Subject: Robot arm for our polishing cells

Hello,

We build cells that grind and polish brass tap bodies. The robot holds the tap and presses it against belts and buffing wheels that stand around it. We now want a six-axis robot arm of our own, 600 a year. It is a middle-priced product: it must cost less than a precision handling robot, but run two shifts for years.

It has to carry 60 kg at the tool face, counting gripper, workpiece and the push against the belt, with the centre of gravity up to 150 mm ahead of the face and 100 mm off its axis. The wrist centre must reach 1.75 m from the upright axis. We need 150° of swivel each way, and at the wrist 180° of roll, 100° of bend and a full turn of the tool, each way. The three arm axes should do 100°/s and the wrist axes 200°/s.

The arm may weigh 1,200 kg. Its base must fit 1.1 x 0.75 m, plugs not counted. Our plinths have three M20 bolts: one in front on the centre line, two 540 mm behind it and 540 mm apart, those two with 35 mm guide sleeves.

The tool face is ISO 9409-1-80-6-M8. Please include a fixture for our tap body: foot 50 mm across, 20 mm bore, M12 thread from 16 to 36 mm deep, and a 6.1 mm hole 17 mm off centre. We need two switched air lines at the wrist.

Our cabinet supplies 400 V drives, 4 kW on average, and 24 V. Its cables end in a 40-pole size 16 B plug and a 12-pole M23 plug; air comes in an 8 mm hose.

Polishing dust and wet paste get everywhere, so IP54. If power fails, every axis must hold, and a fitter must be able to free each one by hand. Positions must survive a four-week shutdown.

The works machines, welds, presses sheet, moulds rubber and plastics, and cuts and hardens gears, though it can't grind tooth flanks. Foundries, forges, spring makers and electronics firms are close by.

Regards

---

**What 60 kg does to each axis**

The payload weighs 589 N. I put the tool face 140 mm from the bend axis, so the centre of gravity lies up to √(290² + 100²) = 307 mm from it. That is 181 N m on bend and, with the wrist bent, on roll. The tool's own turn sees 589 × 0.1 = 59 N m.

For reach I choose a lower arm of 890 mm and an upper arm of 880 mm, set 150 mm above the elbow, with the shoulder 200 mm ahead of the swivel. The remaining question is where the elbow's motor goes. At the elbow, motor, gears and case would add about 60 kg, or 60 × 9.81 × 0.89 = 520 N m on the shoulder. I put it on the frame instead. It turns a crank on the shoulder axis, and a tie rod 890 mm long copies the crank's angle to the upper arm. The price is range: a parallelogram must not fold, so the elbow moves only from -60° to +65° about square. The wrist centre still reaches 1,955 mm, against 1,983 mm for a straight arm.

With the lower arm level, the shoulder lifts the upper arm (estimated at 195 kg) and the payload at 0.89 m: 2,226 N m. The lower arm and rod add about 470, which makes 2,700 N m. Iron hung 0.56 m behind the shoulder to take off 1,650 of that would weigh 300 kg and bring the robot to about 1,300 kg, over the limit. Springs do it in a 43 kg unit. Two nested coils of together 74 N/mm pull an eye on the lower arm. With the arm level they are compressed 179 mm and give 13.2 kN at a lever of 125 mm, or 1,650 N m. The pull passes through dead centre when the arm stands upright, where no help is needed.

The elbow carries 589 × 1.2 = 707 N m of payload and about 500 of tube and wrist. Two iron slabs of about 45 kg together, 0.56 m behind the shoulder on the crank, take off 250.

**One gear train, three times**

I size swivel, shoulder and elbow for about 2,000 N m continuous. Bought precision reducers would have less play, but three large ones in every robot work against a middle price, and the works cuts gears. I use three spur stages, 87/18, 81/17 and 72/13, together 127.5:1. All three axes share the same gears, so 600 robots need 1,800 equal sets.

A bought servo motor of 17 N m, 42 N m at peak, gives 2,050 and 5,000 N m after losses. Against that stand about 1,350 N m at the shoulder, at its worst 58° from upright, where the weight makes 2,290 and the springs take off 940. The elbow needs 960. The swivel lifts nothing. With roughly 850 kg m² at full reach (an estimate), 5,000 N m brings it to 100°/s in 0.3 s. At 3,500 rpm the train turns 165°/s; I set 150°/s for the swivel and 120°/s for the other two.

At the last mesh 5,000 N m is 34.7 kN on module 4 teeth 42 mm wide, a nominal 207 MPa before the form factor, so the gears are case-hardened 16MnCr5. Root stress and flank pressure have still to be worked out, at the peak and over the years. The flanks stay as hobbed and hardened. Each mesh therefore needs real play, 0.08 mm at module 4. I grind the seats, pick pinions by tooth thickness and shift each motor in its pilot to set its mesh.

On the swivel the last wheel is fixed to the base through a tube and the train walks round it. That leaves a hollow centre for the cables. One crossed roller bearing, 210 x 380 x 40, takes weight and tipping.

The output joints grip by friction. Ten M16 screws at 120 kN on a 100 mm circle hold 10 × 120 × 0.05 × 0.15 = 9 kN m dry, and 6 if oil gets in.

**Three motions through one tube**

Two motors in the wrist would put 13 kg at the far end and in the paste. I place all three wrist motors behind the elbow, where their 19.5 kg balance a little. One turns the arm tube. The others drive two coaxial shafts inside it, then spur and bevel gears in the wrist.

The ratios are 53.7, 53.3 and 40.5:1. With 5 N m motors that gives 250 N m on roll, against about 190 with the wrist's own weight, and 240 on bend. The turn's reaction also loads the bend, whose worst case is therefore 589 × (0.29 + 0.1) = 230, or about 235 with its own weight. The turn, with its current limited, gets 130 against 59. The turn's mitre gears set its limit: 260 N m is 9.7 kN at their mean radius of 26.7 mm, so the drive's current is capped there. Set speeds are 225, 250 and 330°/s.

**Iron, rod and wires**

The mass limit leaves room for iron, and at this volume sand casting suits the hollow arms and gear cases. Ductile iron carries the structure. The shapes get 1.5° of draft, 3 mm of stock on machined faces, and openings for their cores. Shafts without teeth are 42CrMo4, and sheet covers are cut by laser.

The tie rod bows about 60 mm to clear the hub and the elbow. Near the end of the elbow's range its lever shrinks to 139 mm, so 5,000 N m pulls 36 kN. Bending plus tension comes to about 145 MPa in the 58 x 34 mm grooved section. Ductile iron EN-GJS-400-15 yields at about 250 MPa, but the grade isn't fixed yet, and fatigue must be calculated.

Two harnesses rise through the swivel. I clamp them on a post above the deck so that 310 mm share the twist: 165° / 0.31 m = 532° per metre. The screened resolver cables bear 620. The wrist harness climbs inside the lower arm. A valve block on the upper arm switches the two air lines, which end in a coupling at the wrist.

The fixture must leave the tap's surface free. A pilot centres the tap, a pin clocks it, and an M12 screw through the mandrel pulls on the tap's own thread, with 16 mm engaged.

**Putting it together**

The swivel's gears enter the housing from below as one meshed set, and a pan closes it. The shoulder and elbow sets slide into their cheeks and get domed covers. The two arms are joined, hoisted between the cheeks and screwed to the outputs. The upper arm is built on a bench and hung on two elbow shafts, which their own screws push out again. The balancer is hung with its piston jacked out. Wrist, harnesses, boards and oil come last. The measuring board lifts out with a hatch.

**Against the brief**

- 60 kg at the stated offset: met statically on five axes, as above. The bend isn't shown: it has only about 5 N m to spare, on estimated losses, so these must be measured or its ratio raised. At the tap's foot the 53 kg left for the push would make 520 × (0.415 + 0.092) = 264 N m, over the bend's 240. The fixture must be shortened, or the buyer asked what push he needs.
- Reach 1.75 m: met, 1,955 mm.
- Swivel 150°, roll 180°, bend 100°, turn 360°: met, with 165, 200, 120 and 400° each way.
- 100 and 200°/s: met for each axis by itself; the slowest are 120 and 225°/s. When shoulder and elbow turn the same way, the elbow's motor must make the sum of both, and it ends at 165°/s, so 100°/s on both at once is missed. If the buyer needs that, it takes a faster motor or a lower ratio.
- 1,200 kg: met, 1,047 kg with fixture and tap.
- Base 1.1 x 0.75 m: met, 951 x 640 mm over feet and sockets.
- Plinth, tool face, tap, plugs and hose: met, with bolts 540 x 540 mm and 35 mm seats, six M8 on 80 mm, a 20 mm pilot, 40 and 12 poles and an 8 mm union.
- Two switched air lines: fitted; how their hoses follow the full roll is to be tested.
- Holding without power: met. The 32 N m brakes hold 4,080 N m at the shoulder, more than its 2,700 even with a broken spring. The wrist's 7 N m brakes hold 373 on bend.
- Freeing by hand: met only once a battery pack is added. Each axis has a release button, but it needs 24 V, which the cabinet can't give in a full power failure. Each robot therefore needs a fused 24 V battery pack and a charger; the pack's 16 B plug goes into the power socket in place of the cabinet's. The largest brake draws 0.75 A, so 2 Ah feed it for 2 / 0.75 = 2.7 hours. The cell must keep the pack charged, and it adds to the price. A freed shoulder sinks under up to 1,350 N m, so the arm must be slung first.
- Four-week shutdown: to be tested. A 2.6 Ah cell allows 3.9 mA, and the resolvers are only pulsed.
- 4 kW average, IP54 and two shifts for years: to be tested. The life of teeth, bearings and springs must be calculated first.
- Price: not costed; before release it must be compared with a precision robot's.

The weak spot is play. On the swivel the three meshes add up to 0.7 mrad, or 1.3 mm at full reach. Steady pressure on the belt can hold the teeth to one side, but even ground flanks would only reduce it. The brief gives no accuracy, so the buyer must say how much play his polishing allows. The end dampers take about 290 J (an estimate), while the loaded arm at 120°/s brings about 490 J even without its motor's rotor, so the controller brakes each axis to rest within its range, which also keeps the parallelogram from folding. If it fails, only the stops protect whoever is near, and that need is missed. Before release, those of all three arm axes must be made to catch the loaded arm and the rotor from the 165°/s that the motors can reach, on the swivel ½ × 850 × 2.88² = 3,500 J for the arm alone. Even 50 mm of travel at the swivel's stop pin, 13° of its turn, would leave 70 kN on average. Dampers, pin, lugs and the castings behind them have still to be worked out for such loads, which may cost some of the spare range and speed. The model doesn't have these stronger stops yet. The battery pack and its charger are to be supplied beside the robot and aren't in the model either. Picked shims and pinions cost assembly time.

design.py (build123d, millimetres) builds the pieces and their assembly, and ends with product, the parts list, where each made piece names the folder of its shop programs. Its other words: bodies: what moves as one, the first standing still; joins: how the copies of a body hold; joints: a tree, each at 0 in the pose drawn; loops: pins that close a linkage; couples: gears, screws, belts and cables; followers: pushed along until they touch; springs: their two ends; order: each copy with the way it comes from, and how far; show: about six seconds of the product at work; stands: false if it is held, hung or bolted down; mounted: what a wall, door or bench holds; pushed: stays until it is moved on; yearly: how many are made in a year; spec: the ratings, loads, sizes and flows of such a product; drives: what moves each axis; tools: tool points with their payload; harnesses: wires and cables with their ends, holds and runs, cut to length; tolerances: datums, sizes and fits that matter, by piece. Part 1 of 5:

FILE: design.py
"""Six-axis polishing robot, 60 kg, with a parallel link, holding a brass tap.

Links are drawn with x toward the wrist, y to the robot's left and z up; shafts, wheels and covers along their own z.
"""
import math
from collections import namedtuple
from functools import cache

from build123d import *


# ---------------------------------------------------------------- Axes and pose
SHOULDER_AHEAD, SHOULDER_HIGH = 200, 680
LOWER_ARM, ELBOW_OFFSET, UPPER_ARM, WRIST = 890, 150, 880, 140
CRANK = (-325, -27)  # pivots of the tie rod, from the shoulder and from the elbow
POSE = {"swivel": 0, "shoulder": -18, "elbow": 21, "roll": -51, "bend": -94, "turn": -56.75}
RANGE = {"swivel": (-165, 165), "shoulder": (-70, 95), "elbow": (-60, 65), "roll": (-200, 200), "bend": (-120, 120), "turn": (-400, 400)}

# ---------------------------------------------------------------- Shop sizes
DRAFT = math.tan(math.radians(1.5))
STOCK = 3  # on the machined faces of castings
LEAD_IN, EDGE_BREAK = 0.6, 0.4
# Wheels are quenched in a press, and all seats are ground true to the pitch circle. Pinions are picked by tooth thickness to suit the measured bores and wheels,
# motors are shifted in their pilots, and bevel gears are shimmed.
SPUR_BACKLASH, BEVEL_BACKLASH = {1.25: 0.04, 1.5: 0.04, 2: 0.05, 2.5: 0.06, 4: 0.08}, 0.05  # of a mesh, by module
MOTOR_SHIFT = 0.5  # play of a motor's pilot, in which its pinion is set into mesh
OVERTRAVEL = 1.5  # degrees from the end of an axis's range to its stop
PRESS, SLIP, EASY = 0.04, 0.04, 0.12  # a shaft over, or under, its bore; the play of large pilots
SHRINK = 0.06  # a ground seat over a bore that is warmed to take it
SHIM = 0.5  # picked to set the preload of a pair of bearings, or the mounting distance of a bevel gear
RELIEF = 2  # free room beside the inner ring and cage of a bearing in a blind seat
GASKET, GASKET_SQUEEZED = 2, 1.6
PITCH = {3: 0.5, 4: 0.7, 5: 0.8, 6: 1, 8: 1.25, 10: 1.5, 12: 1.75, 16: 2, 20: 2.5}
FINE = 1.5  # pitch of oil plugs, lock nuts and the rod end
PLUG = 16  # thread of the oil plugs
CENTRE = [(0, 0)]

# A machined feature: made from the side `way`, with its mouth at `level`; spots are the other two coordinates; `swing` turns it from x toward z.
# Its edge is `broken` where it lies open to the hand.
Cut = namedtuple("Cut", "kind name way level spots d depth pitch swing broken", defaults=(0, 0, 0, 0, False))
# A turned piece: from z = start, steps of (diameter, to z) or cones of (diameter, diameter, to z), outside and inside.
Turned = namedtuple("Turned", "start outer bore", defaults=((),))
Spur = namedtuple("Spur", "module teeth start end shift pressure", defaults=(0, 20))
Bevel = namedtuple("Bevel", "module teeth mate face shift pressure", defaults=(20,))  # straight teeth, with the apex at z = 0
Keyseat = namedtuple("Keyseat", "shaft width height depth length at")  # DIN 6885, on the +x side


def polar(radius, angle, about=(0, 0)):
    return about[0] + radius * math.cos(math.radians(angle)), about[1] + radius * math.sin(math.radians(angle))


def circle_of(count, diameter, first=0, about=(0, 0)):
    return [polar(diameter / 2, first + 360 * k / count, about) for k in range(count)]


def heading(a, b):
    return math.degrees(math.atan2(b[1] - a[1], b[0] - a[0]))


def shifted(spots, by):
    return [(s[0] + by[0], s[1] + by[1], *s[2:]) for s in spots]


def grown(corners, by):
    return [(u, v, r + by) for u, v, r in corners]


def rounded(*points):
    """The corner circles of an anticlockwise polygon of (u, v, radius); a hollow corner gets a negative radius."""
    circles = []
    for a, (u, v, r), b in zip(points[-1:] + points, points, points[1:] + points):
        arrive = heading(a, (u, v))
        turn = (heading((u, v), b) - arrive + 180) % 360 - 180
        r = math.copysign(r, turn)
        circles.append((*polar(r / math.cos(math.radians(turn / 2)), arrive + turn / 2 + 90, (u, v)), r))
    return circles


def oblong(u0, u1, v0, v1, r):
    return rounded((u0, v0, r), (u1, v0, r), (u1, v1, r), (u0, v1, r))


def journal(d):
    """A shaft under a bearing: m5."""
    return d + (0.01 if d < 20 else 0.02 if d < 50 else 0.03 if d < 100 else 0.04)


def bore_for(d):
    """A housing round a bearing: N7 to P7."""
    return d - (0.02 if d < 60 else 0.03 if d < 100 else 0.04)


def light_journal(d):
    """A shaft under a thin ring: j5."""
    return d + 0.01


def sliding_bore(d):
    """A housing in which an outer ring floats or is shimmed: G6."""
    return d + 0.02


def relieved(seat, size):
    """A blind bearing seat, and the relief that leaves a shoulder for the outer ring only."""
    _, bore, outside, _, _ = BEARINGS[size]
    floor = seat.level - seat.depth * (1 if seat.way[0] == "+" else -1)
    return [seat, Cut("plunge" if seat.kind == "deep" else "spot", "relief", seat.way, floor, seat.spots, round(outside - (outside - bore) / 4), RELIEF)]


def swung(spot, angle):
    return (*polar(math.hypot(*spot[:2]), heading((0, 0), spot) + angle), *spot[2:])


def tip(gear):
    return gear.module * (gear.teeth + 2 + 2 * gear.shift)


def thinning(gear):
    """What each tooth gives to the play of its mesh."""
    return (BEVEL_BACKLASH if isinstance(gear, Bevel) else SPUR_BACKLASH[gear.module]) / 2


def centres(a, b):
    return a.module * (a.teeth + b.teeth) / 2


def cone_point(gear, height, inner=False):
    """(radius, z) on a bevel gear's outer or inner end, `height` modules above the middle of its teeth."""
    cone = math.atan2(gear.teeth, gear.mate)
    length, rise = gear.module * gear.teeth / 2 / math.sin(cone), gear.module * (height + gear.shift)
    share = 1 - inner * gear.face / length
    return share * (length * math.sin(cone) + rise * math.cos(cone)), share * (length * math.cos(cone) - rise * math.sin(cone))


def cone_step(a, b):
    return 2 * a[0], 2 * b[0], b[1]


# ---------------------------------------------------------------- Gear train of axes 1 to 3: three spur stages, 127.5 to 1
# Along each shaft, z counts from the robot's middle plane (axes 2 and 3) or from SWIVEL_LEVEL (axis 1).
SWIVEL_LEVEL = 70
OUTPUT_FACE, CHEEK, SPLIT, MOTOR_PAD = 123, 125, 205, 246
OUTPUT_GEAR, SECOND_PINION = Spur(4, 72, 202, 244, -0.3, 25), Spur(4, 13, 200, 246, 0.3, 25)
SECOND_GEAR, FIRST_PINION = Spur(2.5, 81, 177, 199), Spur(2.5, 17, 175, 201)
FIRST_GEAR, MOTOR_PINION = Spur(2, 87, 201, 219), Spur(2, 18, 200 - MOTOR_PAD, 221 - MOTOR_PAD)
OUTPUT_SEATS, SECOND_SEATS, FIRST_SEATS = (140, 273), (150, 273), (158, 236)  # floors of each shaft's two bearing seats
TRAIN_BEARINGS = {"33206": SECOND_SEATS, "32004": FIRST_SEATS}  # their cones are pressed onto the shafts at the bench; their cups, whose load stands still, slide into the seats
HUB_BOLTS = circle_of(10, 100)
WHEEL_WEB, FIRST_ROOF, OUTPUT_ROOF = 222, 221, 248


def train(*headings):
    """Centres of the second shaft, the first shaft and the motor, each at its heading from the one before."""
    spots = [(0, 0)]
    for pair, angle in zip(((OUTPUT_GEAR, SECOND_PINION), (SECOND_GEAR, FIRST_PINION), (FIRST_GEAR, MOTOR_PINION)), headings):
        spots.append(polar(centres(*pair), angle, spots[-1]))
    return spots[1:]


SECOND, FIRST, MOTOR = SHOULDER_TRAIN = train(214, 199, 290)
SWIVEL_HEADING = 230
SWIVEL_SECOND, SWIVEL_FIRST, SWIVEL_MOTOR = SWIVEL_TRAIN = train(*[SWIVEL_HEADING] * 3)
MOTOR_CLOCK, SWIVEL_MOTOR_CLOCK = -40, 54  # the way the motors' sockets face; the leads of axis 1 pass under the counterweight

OUTPUT_SHAFT = Turned(OUTPUT_FACE, [(journal(130), 172), (140, 175), (126, OUTPUT_GEAR.start), (light_journal(72), WHEEL_WEB), (70, 250), (journal(60), 272)], [(40, 135)])
WHEEL_THREADS = Cut("tap", "wheel screws", "+Z", OUTPUT_GEAR.start, HUB_BOLTS, 16, 28)
OUTPUT_SHAFT_CUTS = [Cut("tap", "hub screws", "-Z", OUTPUT_FACE, HUB_BOLTS, 16, 28), WHEEL_THREADS]
BUSHING_SEAT = (62, 12)  # a bushing keeps the harnesses off the metal at each end of the hollow centre
CABLE_BUSHING = Turned(-BUSHING_SEAT[1], [(BUSHING_SEAT[0], 0), (72, 6)], [(57, 1), (57, 60, 4), (60, 67, 6)])
CENTRE_TUBE = Turned(95, [(130, 154), (126, OUTPUT_GEAR.start), (light_journal(72), WHEEL_WEB), (70, 284)], [(58, 284 - BUSHING_SEAT[1]), (BUSHING_SEAT[0], 284)])
CENTRE_TUBE_CUTS = [Cut("tap", "base screws", "-Z", CENTRE_TUBE.start, HUB_BOLTS, 16, 28), WHEEL_THREADS]
OUTPUT_WHEEL = Turned(OUTPUT_GEAR.start, [(tip(OUTPUT_GEAR), OUTPUT_GEAR.end)], [(72, WHEEL_WEB), (250, OUTPUT_GEAR.end)])
WHEEL_HOLES = Cut("drill", "wheel screws", "+Z", WHEEL_WEB, HUB_BOLTS, 17.5, 21)
SECOND_SHAFT = Turned(151, [(journal(30), 175), (40 + 1.5 * SHRINK, SECOND_PINION.start), (tip(SECOND_PINION), SECOND_PINION.end), (38, 248), (journal(30), 272)])
SECOND_WHEEL = Turned(175, [(52, SECOND_GEAR.start), (tip(SECOND_GEAR), SECOND_GEAR.end), (60, SECOND_PINION.start)], [(40, SECOND_PINION.start)])
SECOND_KEY = Keyseat(40, 10, 8, 5, 22, 187.5)
FIRST_SHAFT = Turned(159, [(journal(20), 173), (27, FIRST_PINION.start), (tip(FIRST_PINION), FIRST_PINION.end), (25 + PRESS, 221), (journal(20), 235)])
FIRST_WHEEL = Turned(FIRST_GEAR.start, [(tip(FIRST_GEAR), FIRST_GEAR.end), (36, 221)], [(25, 221)])
FIRST_KEY = Keyseat(25, 8, 7, 4, 16, 211)
HUB_SEAT = 80  # where the clamp washers bear, from the middle plane
HUB_WASHER = Turned(HUB_SEAT - 6, [(126, HUB_SEAT), (40 - SLIP, 133)], [(25, 133)])
HUB_WASHER_HOLES = Cut("drill", "hub screws", "-Z", HUB_WASHER.start, HUB_BOLTS, 17.5, 7)

# Bearings and lip seals: kind, bore, outside, width, grams
BEARINGS = {
    "XR210": ("crossed roller slewing", 210, 380, 40, 21300), "32926": ("tapered roller", 130, 180, 32, 2400),
    "32012": ("tapered roller", 60, 95, 23, 600), "33206": ("tapered roller", 30, 62, 25, 350),
    "32004": ("tapered roller", 20, 42, 15, 100),
    "61926": ("sealed C3 deep groove ball", 130, 180, 24, 1600), "22207": ("sealed spherical roller", 35, 72, 28, 520),
    "32009": ("tapered roller", 45, 75, 20, 340), "32920": ("tapered roller", 100, 140, 25, 1150),
    "NJ203": ("cylindrical roller", 17, 40, 12, 70), "6006": ("sealed deep groove ball", 30, 55, 13, 120),
    "6002": ("sealed deep groove ball", 15, 32, 9, 30), "32005": ("tapered roller", 25, 47, 15, 110),
    "71815": ("angular contact ball", 75, 95, 10, 150), "NA4909": ("C3 needle roller", 45, 68, 22, 270),
    "RB5013": ("crossed roller", 50, 80, 13, 270)}
SEALS = {130: (160, 12), 110: (140, 12), 75: (90, 8), 70: (85, 8), 65: (80, 8), 55: (75, 8), 30: (50, 7)}
CIRCLIPS = {30: (29, 1.6, 1.5, 33.6), 20: (19, 1.3, 1.2, 23.5), 15: (14.3, 1.1, 1, 19)}  # snap ring WR 30 and circlips DIN 471: groove, its width, thickness, mean outside
LOCK_NUTS = {35: (52, 9), 50: (70, 11)}  # KMK 7 and KMK 10
SHIMS = {"32004": (30, 42), "33206": (50, 62), "32012": (75, 95), "32009": (45, 55), "32920": (100, 120),
         "32005": (37, 47), "71815": (85, 95), "RB5013": (72, 80), "bevel": (25, 35)}  # DIN 988

# Servo motors: across the flats, over the corners, pilot, bolt circle, screw, length, rotor, shaft, end of the stack, brake, O-ring's bore and cord
Servo = namedtuple("Servo", "square corners pilot circle screw length rotor shaft stack brake o_ring cord")
MAIN_SERVO, WRIST_SERVO = Servo(150, 176, 110, 165, 10, 156, 96, 28, 100, 116, 120, 3), Servo(96, 112, 80, 115, 6, 233, 46, 20, 150, 68, 85, 2.5)
SERVO_FLANGE, SOCKET_HIGH = 14, 52
SERVO_NOSE = (38, 26)  # diameter and length: it carries a wrist motor's front bearing through the motor plate
O_RING_GROOVE = (1.3, 0.8)  # wide and deep, in cords
MAIN_SOCKETS = {"power": (26, 22, -18), "signal": (16, 16, 20)}  # diameter, length, place across the motor
MOTOR_COVER_RIM, MOTOR_COVER_TOP, MOTOR_COVER_WALL = 104, 184, 5
MOTOR_COVER_OUTLINE = rounded(*[(*polar(99, 90 * k + a), 14) for k in range(4) for a in (-31, 31)])
MOTOR_COVER_SPOTS = circle_of(4, 130, 45)
MOTOR_COVER_HOLES = Cut("drill", "cover screws", "+Z", MOTOR_COVER_TOP - 4, MOTOR_COVER_SPOTS, 6.6, 28)
MOTOR_COVER_SEAT, MOTOR_COVER_RING, MOTOR_GASKET = MAIN_SERVO.length + GASKET_SQUEEZED, (62, 68), 146  # a ring wall shuts in brake and resolver
MOTOR_COVER_CUTS = [Cut("spot", "gasket face", "-Z", MOTOR_COVER_SEAT - STOCK, CENTRE, 150, STOCK),
                    Cut("spot", "screw heads", "+Z", MOTOR_COVER_TOP, MOTOR_COVER_SPOTS, 12, 4), MOTOR_COVER_HOLES]

# ---------------------------------------------------------------- Base
BASE_UNDER, BASE_ROOF, BASE_TOP, BASE_SEAT, BASE_REAR, BASE_WALL = 8, 132, 150, 165, -527, 18
FEET, FOOT_RADIUS, FOOT_HIGH = [(340, 0), (-200, 270), (-200, -270)], 50, 45
BASE_OUTLINE = [(0, 0, 215), (-484, 135, 40), (-484, -135, 40)]
PANEL_HIGH, PANEL_SIZE, PANEL_OPENING, SHEET = 76, (262, 116), (222, 84), 3
PANEL_SPOTS = [(y, PANEL_HIGH + z) for y in (-121, 121) for z in (-46, 0, 46)]
HATCH_SEAT, HATCH_OPENING = 152, oblong(-456, -310, -124, 124, 8)  # the measuring board and its cell lift out with the hatch
HATCH_OUTLINE = grown(HATCH_OPENING, 22)
HATCH_SPOTS = [(x, y) for x in (-461, -305) for y in (-129, 129)] + [(-383, -135), (-383, 135), (-467, 0), (-299, 0)]
BASE_PARTITION, ENTRY_HIGH, ENTRY_WINDOW = (-212, -194), 81, (60, 30)  # a wall parts the sealed room of the boards from the hollow centre, which drains to the floor
FLOOR_PLATE_OUTLINE = rounded((-521, -169, 37), (-190, -196, 8), (-190, 196, 8), (-521, 169, 37))
FLOOR_PLATE_SPOTS = [(x, side * y) for x, y in ((-203, 75), (-210, 182), (-350, 171), (-490, 158)) for side in (1, -1)]
STOP_RADIUS = 228
INNER_RING_BOLTS, OUTER_RING_BOLTS = circle_of(12, 240), circle_of(12, 350, SWIVEL_HEADING - 15)
BASE_TUBE_HOLES = Cut("drill", "centre tube screws", "-Z", BASE_ROOF + 3, HUB_BOLTS, 17.5, 32)
BASE_RING_HOLES = Cut("drill", "bearing screws", "-Z", BASE_ROOF + 3, INNER_RING_BOLTS, 13.5, 32)
BASE_CUTS = [
    Cut("face", "feet", "-Z", 0, [(*f, FOOT_RADIUS + 5) for f in FEET]),
    Cut("seat", "guide sleeves 35 H8", "-Z", 0, FEET[1:], 35, 16),
    Cut("tap", "floor plate", "-Z", BASE_UNDER, FLOOR_PLATE_SPOTS, 6, 12),
    Cut("spot", "centre tube screws", "-Z", BASE_ROOF, CENTRE, 132, 3),
    Cut("seat", "cable bushing", "-Z", BASE_ROOF + 3, CENTRE, *BUSHING_SEAT),
    Cut("spot", "bearing screws", "-Z", BASE_ROOF, INNER_RING_BOLTS, 24, 3),
    Cut("face", "pilot", "+Z", BASE_SEAT + 5, [(0, 0, 150)]),
    Cut("rim", "bearing seat", "+Z", BASE_SEAT + 5, CENTRE, 210 - EASY, 5),
    Cut("seat", "centre tube", "+Z", BASE_SEAT + 5, CENTRE, 130 + EASY, 5),
    Cut("spot", "M20 floor bolts", "+Z", FOOT_HIGH + 3, FEET, 50, 3, broken=True),
    Cut("drill", "M20 floor bolts", "+Z", FOOT_HIGH, FEET, 24, FOOT_HIGH + 0.5),
    Cut("spot", "stop pin", "+Z", BASE_TOP - 4, [(STOP_RADIUS, 0)], 42, 3),
    Cut("seat", "stop pin", "+Z", BASE_TOP - 7, [(STOP_RADIUS, 0)], 30, 36),
    Cut("face", "hatch", "+Z", HATCH_SEAT, grown(HATCH_OUTLINE, 6), broken=True),
    Cut("tap", "hatch", "+Z", HATCH_SEAT, HATCH_SPOTS, 6, 13),
    BASE_TUBE_HOLES, BASE_RING_HOLES,
    Cut("face", "connector plate", "-X", BASE_REAR, oblong(-150, 150, 0, 150, 5), broken=True),
    Cut("tap", "connector plate", "-X", BASE_REAR, PANEL_SPOTS, 6, 13)]
STOP_PIN = Turned(-34, [(30 + PRESS, 0), (34, 52)])
STOP_SLEEVE = Turned(12, [(46, 50)], [(33.4, 50)])

# ---------------------------------------------------------------- Gearbox housing, pan and domed covers
SHOULDER = (SHOULDER_AHEAD, SHOULDER_HIGH)
CHEEK_OUTLINE = [(0, 0, 195), (*FIRST, 130), (*MOTOR, 112)]
CHEEK_WALL, CHEEK_FLOOR, CHEEK_BOSSES = 15, 141, 173
CHEEK_COVE, BOSS_ROOT = 28, 10  # the screw bosses and the lifting eye are fed through the cove between floor and wall
LIFTING_EYE, EYE_HOLE, EYE_FACES = [(-134, 176, 32), (-160, 90, 20), (-50, 165, 20)], 28, (138, 174)  # one on each cheek, over the robot's centre of gravity
COVER_SPOTS = [polar(178, -60 + 27 * k) for k in range(7)] + [(-165, 90), (-235, 29), (-320, -45), (-368, -134), (-346, -210), (-286, -308), (-138, -297), (-20, -222)]
COVER_DOWELS = [polar(178, -19), (-349, -80)]
JACKING_SPOTS = [(-278, -8), (-79, -260)]  # two screws push the cover off its dowels
COVER_FLANGE, COVER_CROWN = 222, 286
DOME = [(191, 216), (160, 257), (97, 281)]  # three points of its arc
CAP_RADIUS = 93
FILLER, SIGHT_PAD, DRAIN = (-52, 122), [(-82, 151, 13), (-112, 129, 13)], (141, -66)
BEARING_BOSS = shifted([swung(corner, 140) for corner in rounded((-48, -45, 22), (56, -50, 22), (56, 50, 22), (-48, 45, 22))], SECOND)  # wide enough to wall in the second shaft's bearing
MOTOR_PAD_OUTLINE = rounded(*[(*polar(109, MOTOR_CLOCK + 45 + 90 * k, MOTOR), 26) for k in range(4)])
COVER_HOLES = Cut("drill", "cover screws", "+Z", COVER_FLANGE - 2, COVER_SPOTS, 11, 15.5)
COVER_CUTS = [
    Cut("face", "joint face", "-Z", SPLIT, grown(CHEEK_OUTLINE, 5), broken=True),
    *relieved(Cut("seat", "output bearing", "-Z", OUTPUT_ROOF, CENTRE, sliding_bore(95), OUTPUT_SEATS[1] + SHIM - OUTPUT_ROOF), "32012"),
    *relieved(Cut("seat", "second shaft bearing", "-Z", 249, [SECOND], sliding_bore(62), SECOND_SEATS[1] + SHIM - 249), "33206"),
    *relieved(Cut("seat", "first shaft bearing", "-Z", FIRST_ROOF, [FIRST], sliding_bore(42), FIRST_SEATS[1] + SHIM - FIRST_ROOF), "32004"),
    Cut("ream", "dowels", "-Z", SPLIT, COVER_DOWELS, 10, 10),
    Cut("face", "motor pad", "+Z", MOTOR_PAD, MOTOR_PAD_OUTLINE),
    Cut("seat", "motor pilot", "+Z", MOTOR_PAD, [MOTOR], MAIN_SERVO.pilot + MOTOR_SHIFT, 26),
    Cut("tap", "motor screws", "+Z", MOTOR_PAD, circle_of(4, MAIN_SERVO.circle, MOTOR_CLOCK + 45, MOTOR), 10, 18),
    Cut("spot", "screw heads", "+Z", COVER_FLANGE, COVER_SPOTS, 19, 2), COVER_HOLES,
    Cut("tap", "jacking screws", "+Z", COVER_FLANGE, JACKING_SPOTS, 10, 20, broken=True),
    Cut("tap", "hoisting threads", "+Z", DOME[2][1] - 0.5, circle_of(3, 206, 44), 6, 14, broken=True),
    Cut("spot", "oil filler", "+Z", 283, [FILLER], 28, 3, broken=True),
    Cut("tap", "oil filler", "+Z", 280, [FILLER], PLUG, 30, FINE)]
# A plug in the right cover sets the level of the common bath of axes 1 to 3: the rollers of all four output bearings dip
OIL_LEVEL = Cut("tap", "oil level", "+Z", 268, [(120, -16)], PLUG, 23, FINE)
OIL_LEVEL_CUTS = [Cut("spot", "oil level", "+Z", DOME[2][1], OIL_LEVEL.spots, 28, DOME[2][1] - OIL_LEVEL.level), OIL_LEVEL]

PAN_UNDER, PAN_SEAT, PAN_FLOOR, PAN_FLANGE, DECK = 201, 205, 221, 255, 354
PAN_SPLIT, SWIVEL_PAD, SWIVEL_ROOF = SWIVEL_LEVEL + SPLIT, SWIVEL_LEVEL + MOTOR_PAD, SWIVEL_LEVEL + OUTPUT_ROOF
PAN_OUTLINE = [(0, 0, 232), (*SWIVEL_MOTOR, 119)]
PAN_SPOTS = [polar(r, SWIVEL_HEADING + side * a) for r, a in ((219, 159), (219, 116), (219, 74), (277, 35.5), (400, 16.7), (491, 6.3)) for side in (1, -1)]
PAN_DOWELS = [polar(215, SWIVEL_HEADING + 137), polar(333, SWIVEL_HEADING - 24)]
PAN_HOLES = Cut("drill", "pan screws", "-Z", PAN_FLANGE + 2, PAN_SPOTS, 13.5, 18.5)
PAN_CUTS = [
    Cut("face", "joint face", "+Z", PAN_SPLIT, grown(PAN_OUTLINE, 20), broken=True),
    *relieved(Cut("seat", "second shaft bearing", "+Z", SWIVEL_LEVEL + CHEEK_BOSSES, [SWIVEL_SECOND], sliding_bore(62), CHEEK_BOSSES - SECOND_SEATS[0]), "33206"),
    *relieved(Cut("seat", "first shaft bearing", "+Z", SWIVEL_LEVEL + CHEEK_BOSSES, [SWIVEL_FIRST], sliding_bore(42), CHEEK_BOSSES - FIRST_SEATS[0]), "32004"),
    Cut("ream", "dowels", "+Z", PAN_SPLIT, PAN_DOWELS, 10, 10),
    Cut("seat", "main bearing", "-Z", PAN_UNDER, CENTRE, 380 + EASY, PAN_SEAT - PAN_UNDER),
    Cut("seat", "seal", "-Z", PAN_SEAT + 3, CENTRE, 160, 16),
    Cut("tap", "bearing screws", "-Z", PAN_SEAT, OUTER_RING_BOLTS, 12, 21),
    Cut("spot", "oil drain", "-Z", PAN_UNDER, [SWIVEL_MOTOR], 28, 6),
    Cut("tap", "oil drain", "-Z", PAN_UNDER + 6, [SWIVEL_MOTOR], PLUG, 18, FINE),
    Cut("spot", "screw heads", "-Z", PAN_FLANGE, PAN_SPOTS, 21, 2), PAN_HOLES]

BALANCER_Y, FORK_PAD = 108, -235
CRANK_PAD = Cut("tap", "counterweight buffer", "+Z", SWIVEL_PAD - 2, [(-268, -150)], 8, 18)
FORK_SPOTS = [(y, z) for y in (-42, 42) for z in (322, 432)]
PEDESTAL = rounded((-112, 300, 8), (100, 300, 8), (290, 560, 8), (-112, 560, 8))
SECOND_BOSS = (50, DECK + 3)  # radius and top of the boss round the upper bearing of axis 1's second shaft
# Axis 1 runs full of oil: its roof and the pocket over the second shaft are vented into the cheeks, and a groove joins the pocket over the first shaft to them
VENTS = [Cut("drill", "air vents", "-Z", SWIVEL_ROOF, [(0, side * (CHEEK_FLOOR + 5)) for side in (1, -1)], 8, 58),
         Cut("drill", "air vent", "-Z", SWIVEL_LEVEL + SECOND_SEATS[1] + SHIM + RELIEF, [polar(23.5, -45, SWIVEL_SECOND)], 6, 66)]
VENT_GROOVE, VENT_GROOVE_WIDE = [polar(24, SWIVEL_HEADING, SWIVEL_SECOND), polar(-12, SWIVEL_HEADING, SWIVEL_FIRST)], 12
VENT_GROOVE_LEVELS = (SWIVEL_LEVEL + FIRST_ROOF - 1, SWIVEL_LEVEL + FIRST_SEATS[1] + SHIM + RELIEF)


def cheek_cuts(side):
    way, at = "+Y" if side > 0 else "-Y", lambda *spots: shifted(spots, SHOULDER)
    return [
        Cut("face", "cover face", way, side * SPLIT, grown(at(*CHEEK_OUTLINE), 4), broken=True),
        Cut("seat", "output bearing", way, side * CHEEK_BOSSES, at((0, 0)), bore_for(180), CHEEK_BOSSES - OUTPUT_SEATS[0]),
        Cut("seat", "output seal", way, side * OUTPUT_SEATS[0], at((0, 0)), 160, 17),
        *relieved(Cut("seat", "second shaft bearing", way, side * CHEEK_BOSSES, at(SECOND), sliding_bore(62), CHEEK_BOSSES - SECOND_SEATS[0]), "33206"),
        *relieved(Cut("seat", "first shaft bearing", way, side * CHEEK_BOSSES, at(FIRST), sliding_bore(42), CHEEK_BOSSES - FIRST_SEATS[0]), "32004"),
        Cut("tap", "cover screws", way, side * SPLIT, at(*COVER_SPOTS), 10, 23),
        Cut("ream", "dowels", way, side * SPLIT, at(*COVER_DOWELS), 10, 16)]


HOUSING_CUTS = [
    Cut("face", "pan face", "-Z", PAN_SPLIT, grown(PAN_OUTLINE, 5), broken=True),
    *relieved(Cut("seat", "second shaft bearing", "-Z", SWIVEL_LEVEL + 249, [SWIVEL_SECOND], sliding_bore(62), SECOND_SEATS[1] + SHIM - 249), "33206"),
    *relieved(Cut("seat", "first shaft bearing", "-Z", SWIVEL_LEVEL + FIRST_ROOF, [SWIVEL_FIRST], sliding_bore(42), FIRST_SEATS[1] + SHIM - FIRST_ROOF), "32004"),
    Cut("seat", "centre tube seal", "-Z", SWIVEL_ROOF, CENTRE, *SEALS[70]),
    Cut("tap", "pan screws", "-Z", PAN_SPLIT, PAN_SPOTS, 12, 21),
    Cut("ream", "dowels", "-Z", PAN_SPLIT, PAN_DOWELS, 10, 16),
    Cut("drill", "oil channels", "-Z", PAN_SPLIT, [(-15, 172), (-15, -172)], 12, 84),
    *VENTS, *cheek_cuts(1), *cheek_cuts(-1), CRANK_PAD,
    Cut("face", "motor pad", "+Z", SWIVEL_PAD, [(*SWIVEL_MOTOR, 108)]),
    Cut("seat", "motor pilot", "+Z", SWIVEL_PAD, [SWIVEL_MOTOR], MAIN_SERVO.pilot + MOTOR_SHIFT, 26),
    Cut("tap", "motor screws", "+Z", SWIVEL_PAD, circle_of(4, MAIN_SERVO.circle, SWIVEL_MOTOR_CLOCK + 45, SWIVEL_MOTOR), 10, 18),
    Cut("face", "balancer fork pad", "-X", FORK_PAD, oblong(BALANCER_Y - 63, BALANCER_Y + 63, 293, 455, 5), broken=True),
    Cut("tap", "balancer fork", "-X", FORK_PAD, shifted(FORK_SPOTS, (BALANCER_Y, 0)), 16, 26)]

# ---------------------------------------------------------------- Lower arm
ARM_HALF, HEAD_HALF, ARM_WALL, ARM_REAR = 90, 72, 14, -45
EYE = (-124, -22)  # the balancer's pin, at dead centre when the arm stands upright
ELBOW = (0, LOWER_ARM)
ARM_OUTLINE = [(0, 0, 112), (38, 130, 120), (-100, 590, 250), (*ELBOW, 52), (ARM_REAR - 300, 760, -300), (ARM_REAR - 120, 205, -120)]
ARM_ROOM = rounded((142, 190, 12), (134, 640, 200), (30, 915, 20), (-34, 915, 20), (-34, 190, 12))
ARM_STEP, ARM_STEP_SLOPE = (32, 680), 39  # a point of the crease where the sides step in, and its slope
FORK_GAP = (-92, 58)  # between the two legs
FORK_ROOF = rounded((-170, -140, 10), (190, -140, 10), (190, 150, 10), (90, 176, 30), (-170, 176, 10))
SCOOP, SCOOP_FLOOR = rounded((-110, 92, 6), (34, 315, 30), (-110, 530, 6)), -52
WINDOW, WINDOW_SLOPE, WINDOW_SIZE, WINDOW_RIM = (-8, 15, 250), 33, (84, 104), (12, 4)  # the rim's width and height
CABLE_SLOT = oblong(-10, 38, 812, 926, 22)
ARM_BUFFER_HIGH, ARM_PAD, ARM_PAD_HIGH = 584, 48, 462
ELBOW_BOSS, ELBOW_BEARING, HEAD_ROOM = 75, (46, 66), 39  # from the middle plane; a lip seal lies outside each bearing
RIGHT_LEG, LEG_FACE = [(0, 0, 108), (72, 250, 70)], -121
# Stops: a damper on each edge of the right leg meets a lug on the gearbox; one under the elbow's lever meets the arm's back.
DAMPER, DAMPER_LEVER, RUBBER_PAD = (28, 70, 28), 160, (54, 44, 20)
PAD_BACK, PAD_SCREW = 5, (8, 20, 17.9)  # each is bonded to a steel back, in which the head of a countersunk screw lies flush
LEG_EDGES = [heading(*RIGHT_LEG) + side * math.degrees(math.acos((RIGHT_LEG[0][2] - RIGHT_LEG[1][2]) / math.hypot(*RIGHT_LEG[1][:2]))) for side in (1, -1)]
SHOULDER_DAMPERS = [Cut("tap", "damper", "+X", RIGHT_LEG[0][2] + 2, [(LEG_FACE + DAMPER[0] / 2, side * DAMPER_LEVER)], 8, 17, swing=edge) for side, edge in zip((-1, 1), LEG_EDGES)]
LUG_FACE = SHOULDER_DAMPERS[0].level + DAMPER[2]
SHOULDER_LUGS = [rounded(*[swung((LUG_FACE + u, side * v, 8), edge - end - side * OVERTRAVEL) for u, v in ((0, 70), (95, 70), (30, 200), (0, 200))][::side])
                 for side, edge, end in zip((-1, 1), LEG_EDGES, RANGE["shoulder"])]
LOWER_ARM_CUTS = [
    Cut("face", "hub", "+Y", OUTPUT_FACE, [(0, 0, 84)]),
    Cut("seat", "pilot", "+Y", OUTPUT_FACE, CENTRE, 40, 47),
    Cut("drill", "hub screws", "+Y", OUTPUT_FACE, HUB_BOLTS, 17.5, 47),
    Cut("face", "balancer boss", "+Y", BALANCER_Y - 8, [(*EYE, 30)]),
    Cut("seat", "balancer pin", "+Y", BALANCER_Y - 8, [EYE], 24, 43),
    *[cut for way, side in (("+Y", 1), ("-Y", -1)) for cut in (
        Cut("spot", "elbow boss", way, side * (ELBOW_BOSS + STOCK), [ELBOW], 98, STOCK),
        *relieved(Cut("seat", "elbow bearing and seal", way, side * ELBOW_BOSS, [ELBOW], bore_for(75), ELBOW_BOSS - ELBOW_BEARING[0]), "32009"))],
    Cut("seat", "support bearing", "-Y", LEG_FACE, CENTRE, sliding_bore(180), 31),  # the parallel arm slides in by 2 to pass between the output shafts
    Cut("spot", "clamp washer", "-Y", HUB_SEAT - STOCK, CENTRE, 128, STOCK)]
LOWER_ARM_HOLES = [
    *[Cut("tap", "buffer", way, side * ARM_HALF, [(-8, ARM_BUFFER_HIGH)], 8, 17) for way, side in (("+Y", 1), ("-Y", -1))],
    Cut("tap", "rubber pad", "-X", ARM_REAR - 2, [(ARM_PAD, ARM_PAD_HIGH)], 8, 20), *SHOULDER_DAMPERS]
BUFFER_HOLES = [Cut("drill", "screws", way, side * (ARM_HALF + 12), [(-8, 0)], 11, 13) for way, side in (("+Y", 1), ("-Y", -1))]
EYE_GROOVE = BALANCER_Y + 8.2  # for the circlip that keeps the balancer's eye on
EYE_PIN = Turned(FORK_GAP[1] - 5, [(32, FORK_GAP[1]), (24 + PRESS, BALANCER_Y - 8), (journal(20), EYE_GROOVE), (CIRCLIPS[20][0], EYE_GROOVE + CIRCLIPS[20][1]), (19.9, BALANCER_Y + 12)])

# ---------------------------------------------------------------- Parallel arm, counterweight and tie rod
WEB = (42, 88)  # the parallel arm's two faces, to the right of the middle plane
PARALLEL_OUTLINE = rounded((0, -80, 12), (0, 28, 12), (-190, 28, 60), (-470, 156, 40), (-686, 232, 10), (-724, 126, 120), (-726, -34, 12), (-664, -72, 16), (-616, -40, 20), (-530, -68, 40))  # its notch clears the gearbox
WEIGHT_PADS = [
    rounded((-462, 98, 8), (-696, 180, 8), (-717, 122, 8), (-717, 102, 6), (-656, 62, 8), (-640, 94, 8), (-608, 92, 8), (-606, 44, 8), (-550, 6, 8), (-532, 26, 6), (-500, 4, 8), (-440, 40, 8)),
    rounded((-500, -10, 8), (-560, -12, 8), (-622, 28, 8), (-620, -16, 8), (-565, -44, 8), (-500, -40, 8))]
WEIGHT_OUTLINE = rounded((-428, -55, 16), (-428, 132, 16), (-660, 218, 16), (-698, 120, 120), (-700, 15, 16), (-580, -55, 16))  # the weight's far side is two bolted slabs
WEB_DIMPLE = (-638, 30, 17)
WEIGHT_THICK = 55
WEIGHT_SPOTS = [(-480, 20), (-655, 25), (-635, 150)]
ROD_SIDE, PIN_FACE = 16, 44  # the tie rod and its pins' shoulders, right of the middle plane
PIN_SEAT, PIN_BACK, PIN_WASHER = 45, 86, (17, 58, 6)  # a screw and washer draw each pin onto its shoulder
PARALLEL_ARM_CUTS = [
    Cut("face", "hub", "+Z", OUTPUT_FACE, [(0, 0, 80)]),
    Cut("rim", "support bearing", "+Z", OUTPUT_FACE, CENTRE, journal(130), 27),
    Cut("face", "counterweight pads", "+Z", WEB[1] + 1, WEIGHT_OUTLINE),
    Cut("tap", "counterweight", "+Z", WEB[1] + 1, WEIGHT_SPOTS, 16, 30),
    Cut("seat", "pilot", "+Z", OUTPUT_FACE, CENTRE, 40, 47),
    Cut("drill", "hub screws", "+Z", OUTPUT_FACE, HUB_BOLTS, 17.5, 47),
    Cut("spot", "pin washer", "+Z", WEB[1], [CRANK], 60, WEB[1] - PIN_BACK),
    Cut("spot", "clamp washer", "-Z", HUB_SEAT - STOCK, CENTRE, 128, STOCK),
    Cut("spot", "rod pin", "-Z", WEB[0], [CRANK], 78, PIN_FACE - WEB[0]),
    Cut("seat", "rod pin", "-Z", PIN_FACE, [CRANK], PIN_SEAT, 45),
    Cut("tap", "lifting eye", "-Z", WEB[0], [(-626, 62)], 12, 20)]
WEIGHT_HOLES = Cut("drill", "screws", "+Z", WEIGHT_THICK, WEIGHT_SPOTS, 17.5, WEIGHT_THICK + 0.5)
WEIGHT_CUTS = [Cut("face", "inner face", "-Z", 0, grown(WEIGHT_OUTLINE, 5)), Cut("face", "outer face", "+Z", WEIGHT_THICK, grown(WEIGHT_OUTLINE, 5)), WEIGHT_HOLES]
ROD_LINE = [(-6, 20), (-62, 195), (-56, 300), (-30, 400), (-25, 545), (-32, 690), (-12, 870)]  # bowed clear of the hub and the elbow
ROD_WIDE, ROD_HALF, ROD_EYE, ROD_EYE_HALF = 58, 17, 51, 20
ROD_FLARES = [((0, 0), (-36, 112)), (ELBOW, (-24, 760))]  # the shank widens into each eye from these points
TIE_ROD_CUTS = [Cut("seat", "bearings", "-Z", -ROD_EYE_HALF, [(0, 0), ELBOW], bore_for(72), ROD_EYE_HALF + 14)]
ROD_PIN = Turned(-25, [(35, 14), (46, ROD_EYE_HALF + 2), (74, PIN_FACE - ROD_SIDE), (PIN_SEAT + SHRINK, PIN_FACE - ROD_SIDE + 40)])  # its collar keeps the rod on its bearing
ROD_PIN_THREAD = (35, FINE, -25, -13)  # diameter, pitch, from, to
ROD_PIN_SCREW = Cut("tap", "end screw", "+Z", ROD_PIN.outer[-1][1], CENTRE, 16, 41)

# ---------------------------------------------------------------- Balancer: z runs from the trunnions toward the rod's eye
TRUNNION, TRUNNION_HALF, FORK_LUG = (-736, -120), 107, (109, 129)
CAN_THREAD, CAP_THREAD = (190, 2, 26, 46), (190, 2, 50, 26)
BALANCER_CAP = Turned(-60, [(192, 206, -53), (206, 50)], [(150, 146, -58), (0, -47), (176, 20), (193, CAN_THREAD[2]), (190, 50)])
BALANCER_CAN = Turned(CAN_THREAD[2], [(190, 46), (187, 50), (194, 322), (194, 176, 335)], [(174, 320)])
GUIDE = (235, 339)  # the boss that holds the rod's two bushes
CAP_CUTS = [cut for way, side in (("+Y", 1), ("-Y", -1)) for cut in (
    Cut("face", "trunnion boss", way, side * TRUNNION_HALF, [(0, 0, 40)]), Cut("seat", "trunnion bush", way, side * TRUNNION_HALF, CENTRE, 32, 15),
    Cut("spot", "pin spanner", way, side * 93, [(-side * 54, 11)], 14, 12))]
CAP_RING = (36, 46)  # radii of a bead in the cap's end
JACKING_THREAD = Cut("tap", "jacking screw", "-Z", BALANCER_CAP.bore[0][2], CENTRE, PLUG, 14, FINE)  # a screw in it pushes the piston out while the eye is pinned
PISTON = Turned(-36, [(168, -24), (95, -6)], [(28, -19), (17.5, -6)])
PULL_ROD, PULL_ROD_END = 28, 48  # its diameter, and how far short of the eye it ends
SPRING_SEATS, SPRING_FREE = (-24, 320), 396
OUTER_SPRING, INNER_SPRING = (168, 18, 7), (126, 14, 9.75)  # outside, wire, active coils; 74 N/mm and 14 kN together
LUG_RADII = {1: 44, -1: 31}  # the inner lug is small, so that the tie rod passes over it
PIN_GROOVE, GROOVE_AT, SET_SCREW = 35, 119, 12
TRUNNION_PINS = {side: Turned(TRUNNION_HALF - 14, [(28 - 2 * SLIP, TRUNNION_HALF + 0.2), (40 - SLIP, GROOVE_AT - 4.1), (PIN_GROOVE, GROOVE_AT + 4.1), (40 - SLIP, FORK_LUG[1]),
                                                   (2 * r, FORK_LUG[1] + 6)]) for side, r in LUG_RADII.items()}
PIN_LOCKS = [Cut("tap", "set screw", "+Z", TRUNNION[1] + r, [(TRUNNION[0], side * GROOVE_AT)], 8, r - 16.5, broken=True) for side, r in LUG_RADII.items()]
FORK_THREAD = Cut("tap", "hoisting thread", "+Y", FORK_LUG[1] - 1, [(-729, -224)], 8, 14, broken=True)
FORK_FOOT, FORK_FOOT_THICK = FORK_PAD - SHOULDER_AHEAD, 22
FORK_FOOT_HALF, FORK_FOOT_ENDS, FORK_SEAT = 60, (-380, -228), FORK_FOOT - FORK_FOOT_THICK
FORK_LUG_FOOT = [(-752, -205, 20), (-712, -262, 22), (-668, -262, 22)]
FORK_BEAM = rounded((-730, -282, 8), (FORK_FOOT - 8, -376, 8), (FORK_FOOT - 8, -234, 8), (-730, -250, 8))
FORK_HOLES = Cut("drill", "foot screws", "+X", FORK_FOOT, shifted(FORK_SPOTS, (0, -SHOULDER_HIGH)), 17.5, FORK_FOOT_THICK + STOCK + 2)
# The screws' heads bear on a milled pad at each side of the beam
FORK_SEAT_PADS = [grown(oblong(*sorted((side * 23, side * FORK_FOOT_HALF)), *FORK_FOOT_ENDS, 15), -3) for side in (1, -1)]
FORK_SEATS = [Cut("face", "screw seats", "-X", FORK_SEAT, pad) for pad in FORK_SEAT_PADS]
BALANCER_FORK_CUTS = [Cut("face", "foot", "+X", FORK_FOOT, oblong(-70, 70, -390, -215, 5), broken=True), FORK_HOLES] + [
    cut for way, side in (("+Y", 1), ("-Y", -1)) for cut in (
        Cut("face", "lug", way, side * FORK_LUG[1], [(*TRUNNION, 50)]), Cut("seat", "trunnion pin", way, side * FORK_LUG[1], [TRUNNION], 40, 21))]

# ---------------------------------------------------------------- Upper arm: z of its round pieces counts from the elbow
ARM_AXIS = (0, ELBOW_OFFSET)
NECK, NOSE, GEAR_FLOOR, PLATE_FACE, WRIST_MOTOR_PAD = 88, 222, -62, -145, -165
ROLL_GEAR, ROLL_PINION = Spur(2, 91, -88, -64, -0.4), Spur(2, 13, -90, -61, 0.4)
ROLL_FIRST_GEAR = Spur(1.25, 115, -104, -92, -0.3)
BEND_GEAR, TURN_GEAR = Spur(1.25, 100, -120, -108), Spur(1.25, 95, -136, -124)
WRIST_PINIONS = {name: Spur(1.25, teeth, WRIST_MOTOR_PAD - wheel.end - 1, WRIST_MOTOR_PAD - wheel.start + 1, -wheel.shift)
                 for name, teeth, wheel in (("roll", 15, ROLL_FIRST_GEAR), ("bend", 20, BEND_GEAR), ("turn", 25, TURN_GEAR))}
MOTOR_RING, ROLL_RING = centres(BEND_GEAR, WRIST_PINIONS["bend"]), centres(ROLL_GEAR, ROLL_PINION)
MOTOR_ANGLES = {"roll": 150, "bend": 30, "turn": 270}
WRIST_MOTORS = {name: polar(MOTOR_RING, angle, ARM_AXIS) for name, angle in MOTOR_ANGLES.items()}
ROLL_SPREAD = math.acos((MOTOR_RING ** 2 + ROLL_RING ** 2 - centres(ROLL_FIRST_GEAR, WRIST_PINIONS["roll"]) ** 2) / (2 * MOTOR_RING * ROLL_RING))
ROLL_IDLER = polar(ROLL_RING, MOTOR_ANGLES["roll"] + math.degrees(ROLL_SPREAD), ARM_AXIS)
GEAR_CASE = [(0, 158, 133), (*ROLL_IDLER, 92)]
GEAR_ROOM, ROLL_WHEEL_ROOM = [(*ARM_AXIS, 99), (*ROLL_IDLER, 77)], 98
GEAR_ROOM_COVE, GEAR_WALL_TAPER = 24, 0.1  # the wall thickens from the rim to the floor, through which the casting is fed
PLATE_SPOTS = [(0, 274), (62, 256), (-62, 256), (108, 112), (72, 66), (-62, 31), (-160, 57), (-178, 138), (-131, 196)]
PLATE_DOWELS = [(94, 86), (-146, 182)]
LUG, LUG_CAP, ELBOW_SEAT = (78, 132), 143, 120
LUG_OUTLINE = [(0, 0, 68), (118, 84, 12), (-62, 92, 12)]
LEVER_NOTCH = (-159, 26, -16)  # under the motor plate
LEVER_OUTLINE = [(-30, -20, 42), (-112, 30, 30), LEVER_NOTCH, (*CRANK, 44), (-275, -120, -60), (-170, -40, 56)]
LEVER_FACES = (-LUG[0] - 2, -LUG[0] - 48)  # its outer face, which slants in toward the pin
LEVER_SLANT = rounded((-400, -PIN_BACK - STOCK, 1), (-400, -140, 1), (-190, -140, 1), (-300, -PIN_BACK - STOCK, 20))
ELBOW_DAMPER = Cut("tap", "damper", "+X", ARM_REAR + 1.5 - DAMPER[2], [(-58, -216)], 8, 17, swing=RANGE["elbow"][0] - OVERTRAVEL)
LEVER_HEEL = [swung((ELBOW_DAMPER.level + u, ELBOW_DAMPER.spots[0][1] + v, r), ELBOW_DAMPER.swing) for u, v, r in ((-12, -30, 10), (38, 38, -40), (-22, 92, 40), (8, 150, 10))]
LEVER_RIB = [(*CRANK, 44), *LEVER_HEEL, (-132, 36, 10), LEVER_NOTCH]  # it carries the tie rod's offset pull from the pin's boss into the gear case
RIB_FOOT = rounded((STOCK - PIN_FACE, -120, 1), (-24, -120, 1), (-24, 31, 1), (STOCK - PIN_FACE, 31, 13))  # the room beside it, which leaves a fillet at its root
SYNC_ANGLE, SYNC_PAD_FACE = -68, HEAD_HALF + 5  # a tab on the left lug and a pad on the lower arm carry the elbow's zero marks
SYNC_TAB, SYNC_PAD = [(*polar(r, SYNC_ANGLE), 13) for r in (50, 70)], oblong(-12, 44, 794, 812, 4)
# The roll's stop: the end of a groove in the roll wheel takes a slider along, to the end of its slot in the housing.
STOP_TRACK, STOP_WIDE, STOP_THICK, STOP_PLAY = 78, 8, 12, 0.3
STOP_LEVEL = (ROLL_GEAR.end + GEAR_FLOOR - STOP_THICK) / 2
SLIDER_ARC, GROOVE_ARC = 16, 338
SLOT_ARC = 2 * (RANGE["roll"][1] + OVERTRAVEL + SLIDER_ARC) - GROOVE_ARC
ARM_HOUSING_CUTS = [
    Cut("face", "motor plate face", "-X", PLATE_FACE, grown(GEAR_CASE, 3), depth=STOCK + 1),
    Cut("seat", "rear tube bearing", "-X", GEAR_FLOOR, [ARM_AXIS], bore_for(140), 25),
    Cut("seat", "pinion bearing", "-X", GEAR_FLOOR, [ROLL_IDLER], bore_for(40), 13),
    Cut("tap", "motor plate", "-X", PLATE_FACE, PLATE_SPOTS, 8, 17),
    Cut("ream", "dowels", "-X", PLATE_FACE, PLATE_DOWELS, 10, 16),
    Cut("face", "nose", "+X", NOSE, [(*ARM_AXIS, NECK + 5)], broken=True),
    Cut("seat", "front tube bearing and seal", "+X", NOSE - 9, [ARM_AXIS], bore_for(140), 43),
    *[cut for way, side in (("+Y", 1), ("-Y", -1)) for cut in (
        Cut("seat", "cap", way, side * LUG_CAP, CENTRE, 90, LUG_CAP - ELBOW_SEAT),
        Cut("seat", "elbow shaft", way, side * ELBOW_SEAT, CENTRE, 55, 44),
        Cut("tap", "elbow shaft", way, side * ELBOW_SEAT, circle_of(6, 72), 8, 17))],
    Cut("spot", "rod pin", "+Y", STOCK - PIN_FACE, [CRANK], 78, STOCK),
    Cut("seat", "rod pin", "+Y", -PIN_FACE, [CRANK], PIN_SEAT, 46),
    Cut("spot", "pin washer", "-Y", -PIN_BACK - 2 * STOCK, [CRANK], 60, 2 * STOCK)]
ELBOW_SHAFT = Turned(ELBOW_BEARING[0] + 1, [(45 - SLIP / 2, ELBOW_BEARING[1] + SHIM), (55 - SLIP / 2, ELBOW_SEAT), (88, ELBOW_SEAT + 7)])  # it slides into its cone, which its shim preloads
ELBOW_SHAFT_HOLES = Cut("drill", "screws", "+Z", ELBOW_SEAT + 7, circle_of(6, 72), 9, 8)
ELBOW_SHAFT_CUTS = [ELBOW_SHAFT_HOLES, Cut("tap", "jacking screws", "+Z", ELBOW_SEAT + 7, circle_of(2, 72, 30), 8, 10)]  # two of its own screws push it out again
PLATE_HOLES = Cut("drill", "plate screws", "-Z", WRIST_MOTOR_PAD, PLATE_SPOTS, 9, 20.5)
ROLL_FILLER = (-130, 80)
MOTOR_PLATE_CUTS = [
    Cut("face", "joint face", "+Z", PLATE_FACE, grown(GEAR_CASE, 12), broken=True),
    *relieved(Cut("seat", "drive shaft bearing", "+Z", PLATE_FACE, [ARM_AXIS], bore_for(32), 9), "6002"),
    *relieved(Cut("seat", "pinion bearing", "+Z", PLATE_FACE, [ROLL_IDLER], bore_for(40), 12), "NJ203"),
    Cut("ream", "dowels", "+Z", PLATE_FACE, PLATE_DOWELS, 10, 10),
    Cut("face", "motor face", "-Z", WRIST_MOTOR_PAD, grown(GEAR_CASE, 12), broken=True),
    Cut("seat", "motor pilots", "-Z", WRIST_MOTOR_PAD, list(WRIST_MOTORS.values()), WRIST_SERVO.pilot + MOTOR_SHIFT, 5),
    Cut("tap", "motor screws", "-Z", WRIST_MOTOR_PAD, [s for m in WRIST_MOTORS.values() for s in circle_of(4, WRIST_SERVO.circle, 45, m)], 6, 13),
    Cut("tap", "oil filler", "-Z", WRIST_MOTOR_PAD, [ROLL_FILLER], PLUG, 23, FINE), PLATE_HOLES]
END_PLATE = WRIST_MOTOR_PAD - WRIST_SERVO.length
END_COVER_BACK, END_COVER_WALL = -458, 5

END_OUTLINE = rounded((118, 30, 22), (118, 232, 40), (46, 274, 40), (-40, 274, 40), (-122, 228, 40), (-126, 112, 30), (-48, 22, 22))
END_SPOTS = [(105, 44), (3, 261), (-108, 116)]
END_RIM = END_PLATE - SHEET - GASKET_SQUEEZED
END_COVER_CUTS = [Cut("face", "rim", "+Z", END_RIM, grown(END_OUTLINE, 5)), Cut("tap", "screws", "+Z", END_RIM, END_SPOTS, 6, 13)]

COLLAR, WRIST_JOINT = 236, 620
ROLL_BOLTS, COLLAR_BOLTS = circle_of(8, 78), circle_of(12, 140)
ARM_SPINDLE = Turned(-58, [(journal(100), -35), (98, 168), (journal(100), 195), (110, 224), (160, COLLAR), (90 - SLIP, COLLAR + 5)], [(bore_for(55), -45), (SEALS[30][0], -34), (44, COLLAR + 5)])
COLLAR_HOLES = Cut("drill", "tube screws", "+Z", COLLAR, COLLAR_BOLTS, 9, 13)
ARM_SPINDLE_CUTS = [Cut("tap", "wheel screws", "-Z", ARM_SPINDLE.start, ROLL_BOLTS, 8, 17), COLLAR_HOLES]
ROLL_WHEEL = Turned(ROLL_GEAR.start, [(tip(ROLL_GEAR), ROLL_GEAR.end), (112, GEAR_FLOOR - SHIM), (light_journal(100), ARM_SPINDLE.start)], [(150, -78), (44, ARM_SPINDLE.start)])
ROLL_WHEEL_HOLES = Cut("drill", "screws", "-Z", -78, ROLL_BOLTS, 9, 21)
ROLL_SHAFT = Turned(-156, [(journal(17), PLATE_FACE), (21, -106), (22 + PRESS, ROLL_PINION.start), (tip(ROLL_PINION), ROLL_PINION.end), (journal(17), -50)])
ROLL_FIRST_WHEEL = Turned(-106, [(40, ROLL_FIRST_GEAR.start), (tip(ROLL_FIRST_GEAR), ROLL_FIRST_GEAR.end), (40, ROLL_PINION.start)], [(22, ROLL_PINION.start)])
ROLL_KEY = Keyseat(22, 5, 5, 3, 12, -98)
SHAFT_PINION, FRONT_PINION, WRIST_GEAR = Spur(1.5, 18, 634, 655), Spur(1.5, 18, 657, 675), Spur(1.5, 48, 6.5, 22.5)


def grooved(d, grooves, end):
    """The steps of a plain shaft with a circlip groove that starts at each of `grooves`."""
    floor, wide, _, _ = CIRCLIPS[d]
    return [step for z in grooves for step in ((d, z), (floor, z + wide))] + [(d, end)]


# Circlips stop both wheels, and hold the outer shaft in its rear bearing; the inner shaft has 1 of end play between its two bearings.
BEND_GROOVES, TURN_GROOVES = [-96, ARM_SPINDLE.start - CIRCLIPS[30][1], ARM_SPINDLE.bore[0][1]], [TURN_GEAR.end]
BEND_SHAFT = Turned(BEND_GEAR.start, grooved(30, BEND_GROOVES, SHAFT_PINION.start), [(18, SHAFT_PINION.start)])
TURN_SHAFT = Turned(-153, grooved(15, TURN_GROOVES, 700))
SHAFT_LEAD_IN = (0.5, 2)  # deep and long, for the seals' lips
PINION_SOCKET = Cut("ream", "pinion", "+Z", SHAFT_PINION.start, CENTRE, 22, 55)
STEADY_BUSH, SHAFT_SEAL = 16, 4  # both lie behind the pinion, round the inner shaft
BEND_PINION = Turned(SHAFT_PINION.start - 32, [(22 + SHRINK, SHAFT_PINION.start), (tip(SHAFT_PINION), SHAFT_PINION.end)], [(16, SHAFT_PINION.end)])
BEND_WHEEL = Turned(BEND_GEAR.start, [(tip(BEND_GEAR), BEND_GEAR.end), (46, BEND_GROOVES[0])], [(30 - PRESS, BEND_GROOVES[0])])
TURN_WHEEL = Turned(PLATE_FACE, [(24, TURN_GEAR.start), (tip(TURN_GEAR), TURN_GEAR.end)], [(15 - PRESS / 2, TURN_GEAR.end)])
BEND_KEY, TURN_KEY = Keyseat(30, 8, 7, 3, 16, -108), Keyseat(15, 5, 5, 3, 16, -134)
TURN_PINION = Turned(FRONT_PINION.start, [(tip(FRONT_PINION), FRONT_PINION.end), (23, 691)], [(15 + SLIP / 2, 691)])
CROSS_PIN = Cut("ream", "cross pin", "+X", 12, [(0, 684)], 6, 25)
WRIST_LUGS = [(78, 68), (-78, 68), (-78, -68), (78, -68)]
WRIST_DOWELS = [(0, 68), (20, -68)]
WRIST_FLANGE = oblong(-100, 100, -84, 84, 62)
TUBE_OUTER = [(80, COLLAR - STOCK), (80, 262), (62, 276), (57, 294), (70, 572), (80, 598)]  # radius, z
TUBE_INNER = [(41, COLLAR - STOCK), (41, 270), (47, 296), (60, 572), (52, 588), (22, 590), (22, WRIST_JOINT + STOCK)]
WRIST_JOINT_HOLES = Cut("drill", "wrist screws", "+Z", WRIST_JOINT, WRIST_LUGS, 13.5, 38)
ARM_TUBE_CUTS = [
    Cut("face", "wrist flange", "+Z", WRIST_JOINT, [(0, 0, 130)], broken=True),
    Cut("seat", "drive shaft bearing", "+Z", WRIST_JOINT, CENTRE, bore_for(55), 15),
    Cut("seat", "drive shaft seal", "+Z", WRIST_JOINT - 15, CENTRE, SEALS[30][0], 9), WRIST_JOINT_HOLES,
    Cut("ream", "dowels", "+Z", WRIST_JOINT, WRIST_DOWELS, 10, 16),
    Cut("face", "collar", "-Z", COLLAR, [(0, 0, 90)], broken=True),
    Cut("seat", "spindle pilot", "-Z", COLLAR, CENTRE, 90, 6),
    Cut("tap", "spindle screws", "-Z", COLLAR, COLLAR_BOLTS, 8, 16)]

# ---------------------------------------------------------------- Wrist, about its centre: axis 6 is driven on the left, axis 5 on the right
WRIST_BACK = WRIST_JOINT - UPPER_ARM
SIDE_SHAFT = centres(SHAFT_PINION, WRIST_GEAR)
SIDE_SHAFTS = [(SIDE_SHAFT, 0), (-SIDE_SHAFT, 0)]
FORK_RADIUS, FORK_INNER, FORK_OUTER, DRUM, DRUM_HALF = 87, 43.5, 84, 46, 41.5
WRIST_BODY = [(WRIST_BACK + 20, 98, 80, 56), (-185, 98, 78, 52), (-120, 88, 75, 40), (-30, 80, 72, 26)]  # x, half width, half height, corner
WRIST_RIB = [(WRIST_BACK + 12, 99, 6), (-185, 100, 6), (-97, 89, 6)]  # along the middle of each side
SPUR_FLOOR, RETAINER = -200, 5
WRIST_FILLER = Cut("tap", "oil filler", "+Z", 72, [(-165, 0)], PLUG, 24, FINE)
RETAINER_SPOTS = [(y, z) for y in (-21, 21) for z in (-34, 34)]
RETAINER_OUTLINE = [(SIDE_SHAFT, 0, 35), (0, 10, 37), (-SIDE_SHAFT, 0, 35), (0, -10, 37)]
SIDE_COVER_SPOTS = circle_of(6, 162, 30)
WRIST_FORK_CUTS = [
    Cut("face", "flange", "-X", WRIST_BACK, [(0, 0, 130)], broken=True),
    Cut("tap", "tube screws", "-X", WRIST_BACK, WRIST_LUGS, 12, 22),
    Cut("ream", "dowels", "-X", WRIST_BACK, WRIST_DOWELS, 10, 10),
    Cut("face", "retainer seat", "-X", SPUR_FLOOR, grown(RETAINER_OUTLINE, 2)),
    Cut("deep", "pinion bearings", "-X", SPUR_FLOOR, SIDE_SHAFTS, bore_for(47), 120),
    Cut("plunge", "room for the pinions", "-X", -80, SIDE_SHAFTS, 44.5, 27),
    *relieved(Cut("deep", "drive shaft bearing", "-X", SPUR_FLOOR, CENTRE, bore_for(32), 21), "6002"),
    Cut("tap", "retainer", "-X", SPUR_FLOOR, RETAINER_SPOTS, 6, 13),
    Cut("spot", "oil filler", "+Z", WRIST_FILLER.level + 7, WRIST_FILLER.spots, 26, 7), WRIST_FILLER,
    *[cut for way, side in (("+Y", 1), ("-Y", -1)) for cut in (
        Cut("spot", "cover face", way, side * (FORK_OUTER + STOCK), CENTRE, 2 * FORK_RADIUS + 4, STOCK),
        Cut("seat", "cover pilot", way, side * FORK_OUTER, CENTRE, 151, 5),
        Cut("seat", "tilt bearing", way, side * 65, CENTRE, sliding_bore(95), 11 + SHIM),
        Cut("seat", "seal", way, side * (54 - SHIM), CENTRE, 90, 11),
        Cut("tap", "cover screws", way, side * FORK_OUTER, SIDE_COVER_SPOTS, 5, 11))]]
BEVEL_PINION, CROWN, MITRE = Bevel(3, 12, 48, 17, 0.35), Bevel(3, 48, 12, 17, -0.35), Bevel(4, 16, 16, 15, 0, 25)
PINION_SHAFT = Turned(cone_point(BEVEL_PINION, 1, True)[1], [
    cone_step(cone_point(BEVEL_PINION, 1, True), cone_point(BEVEL_PINION, 1)),
    cone_step(cone_point(BEVEL_PINION, 1), cone_point(BEVEL_PINION, -1.35)), (30, 80 - SHIM),
    (journal(25), 95), (24.6, 185 - SHIM), (journal(25), 200 - SHIM), (25 - SLIP / 2, 247)])
PINION_KEY, SHAFT_END = Keyseat(25, 8, 7, 4, 32, 224), 248
PINION_THREAD = Cut("tap", "end screw", "+Z", 247, CENTRE, 8, 18)
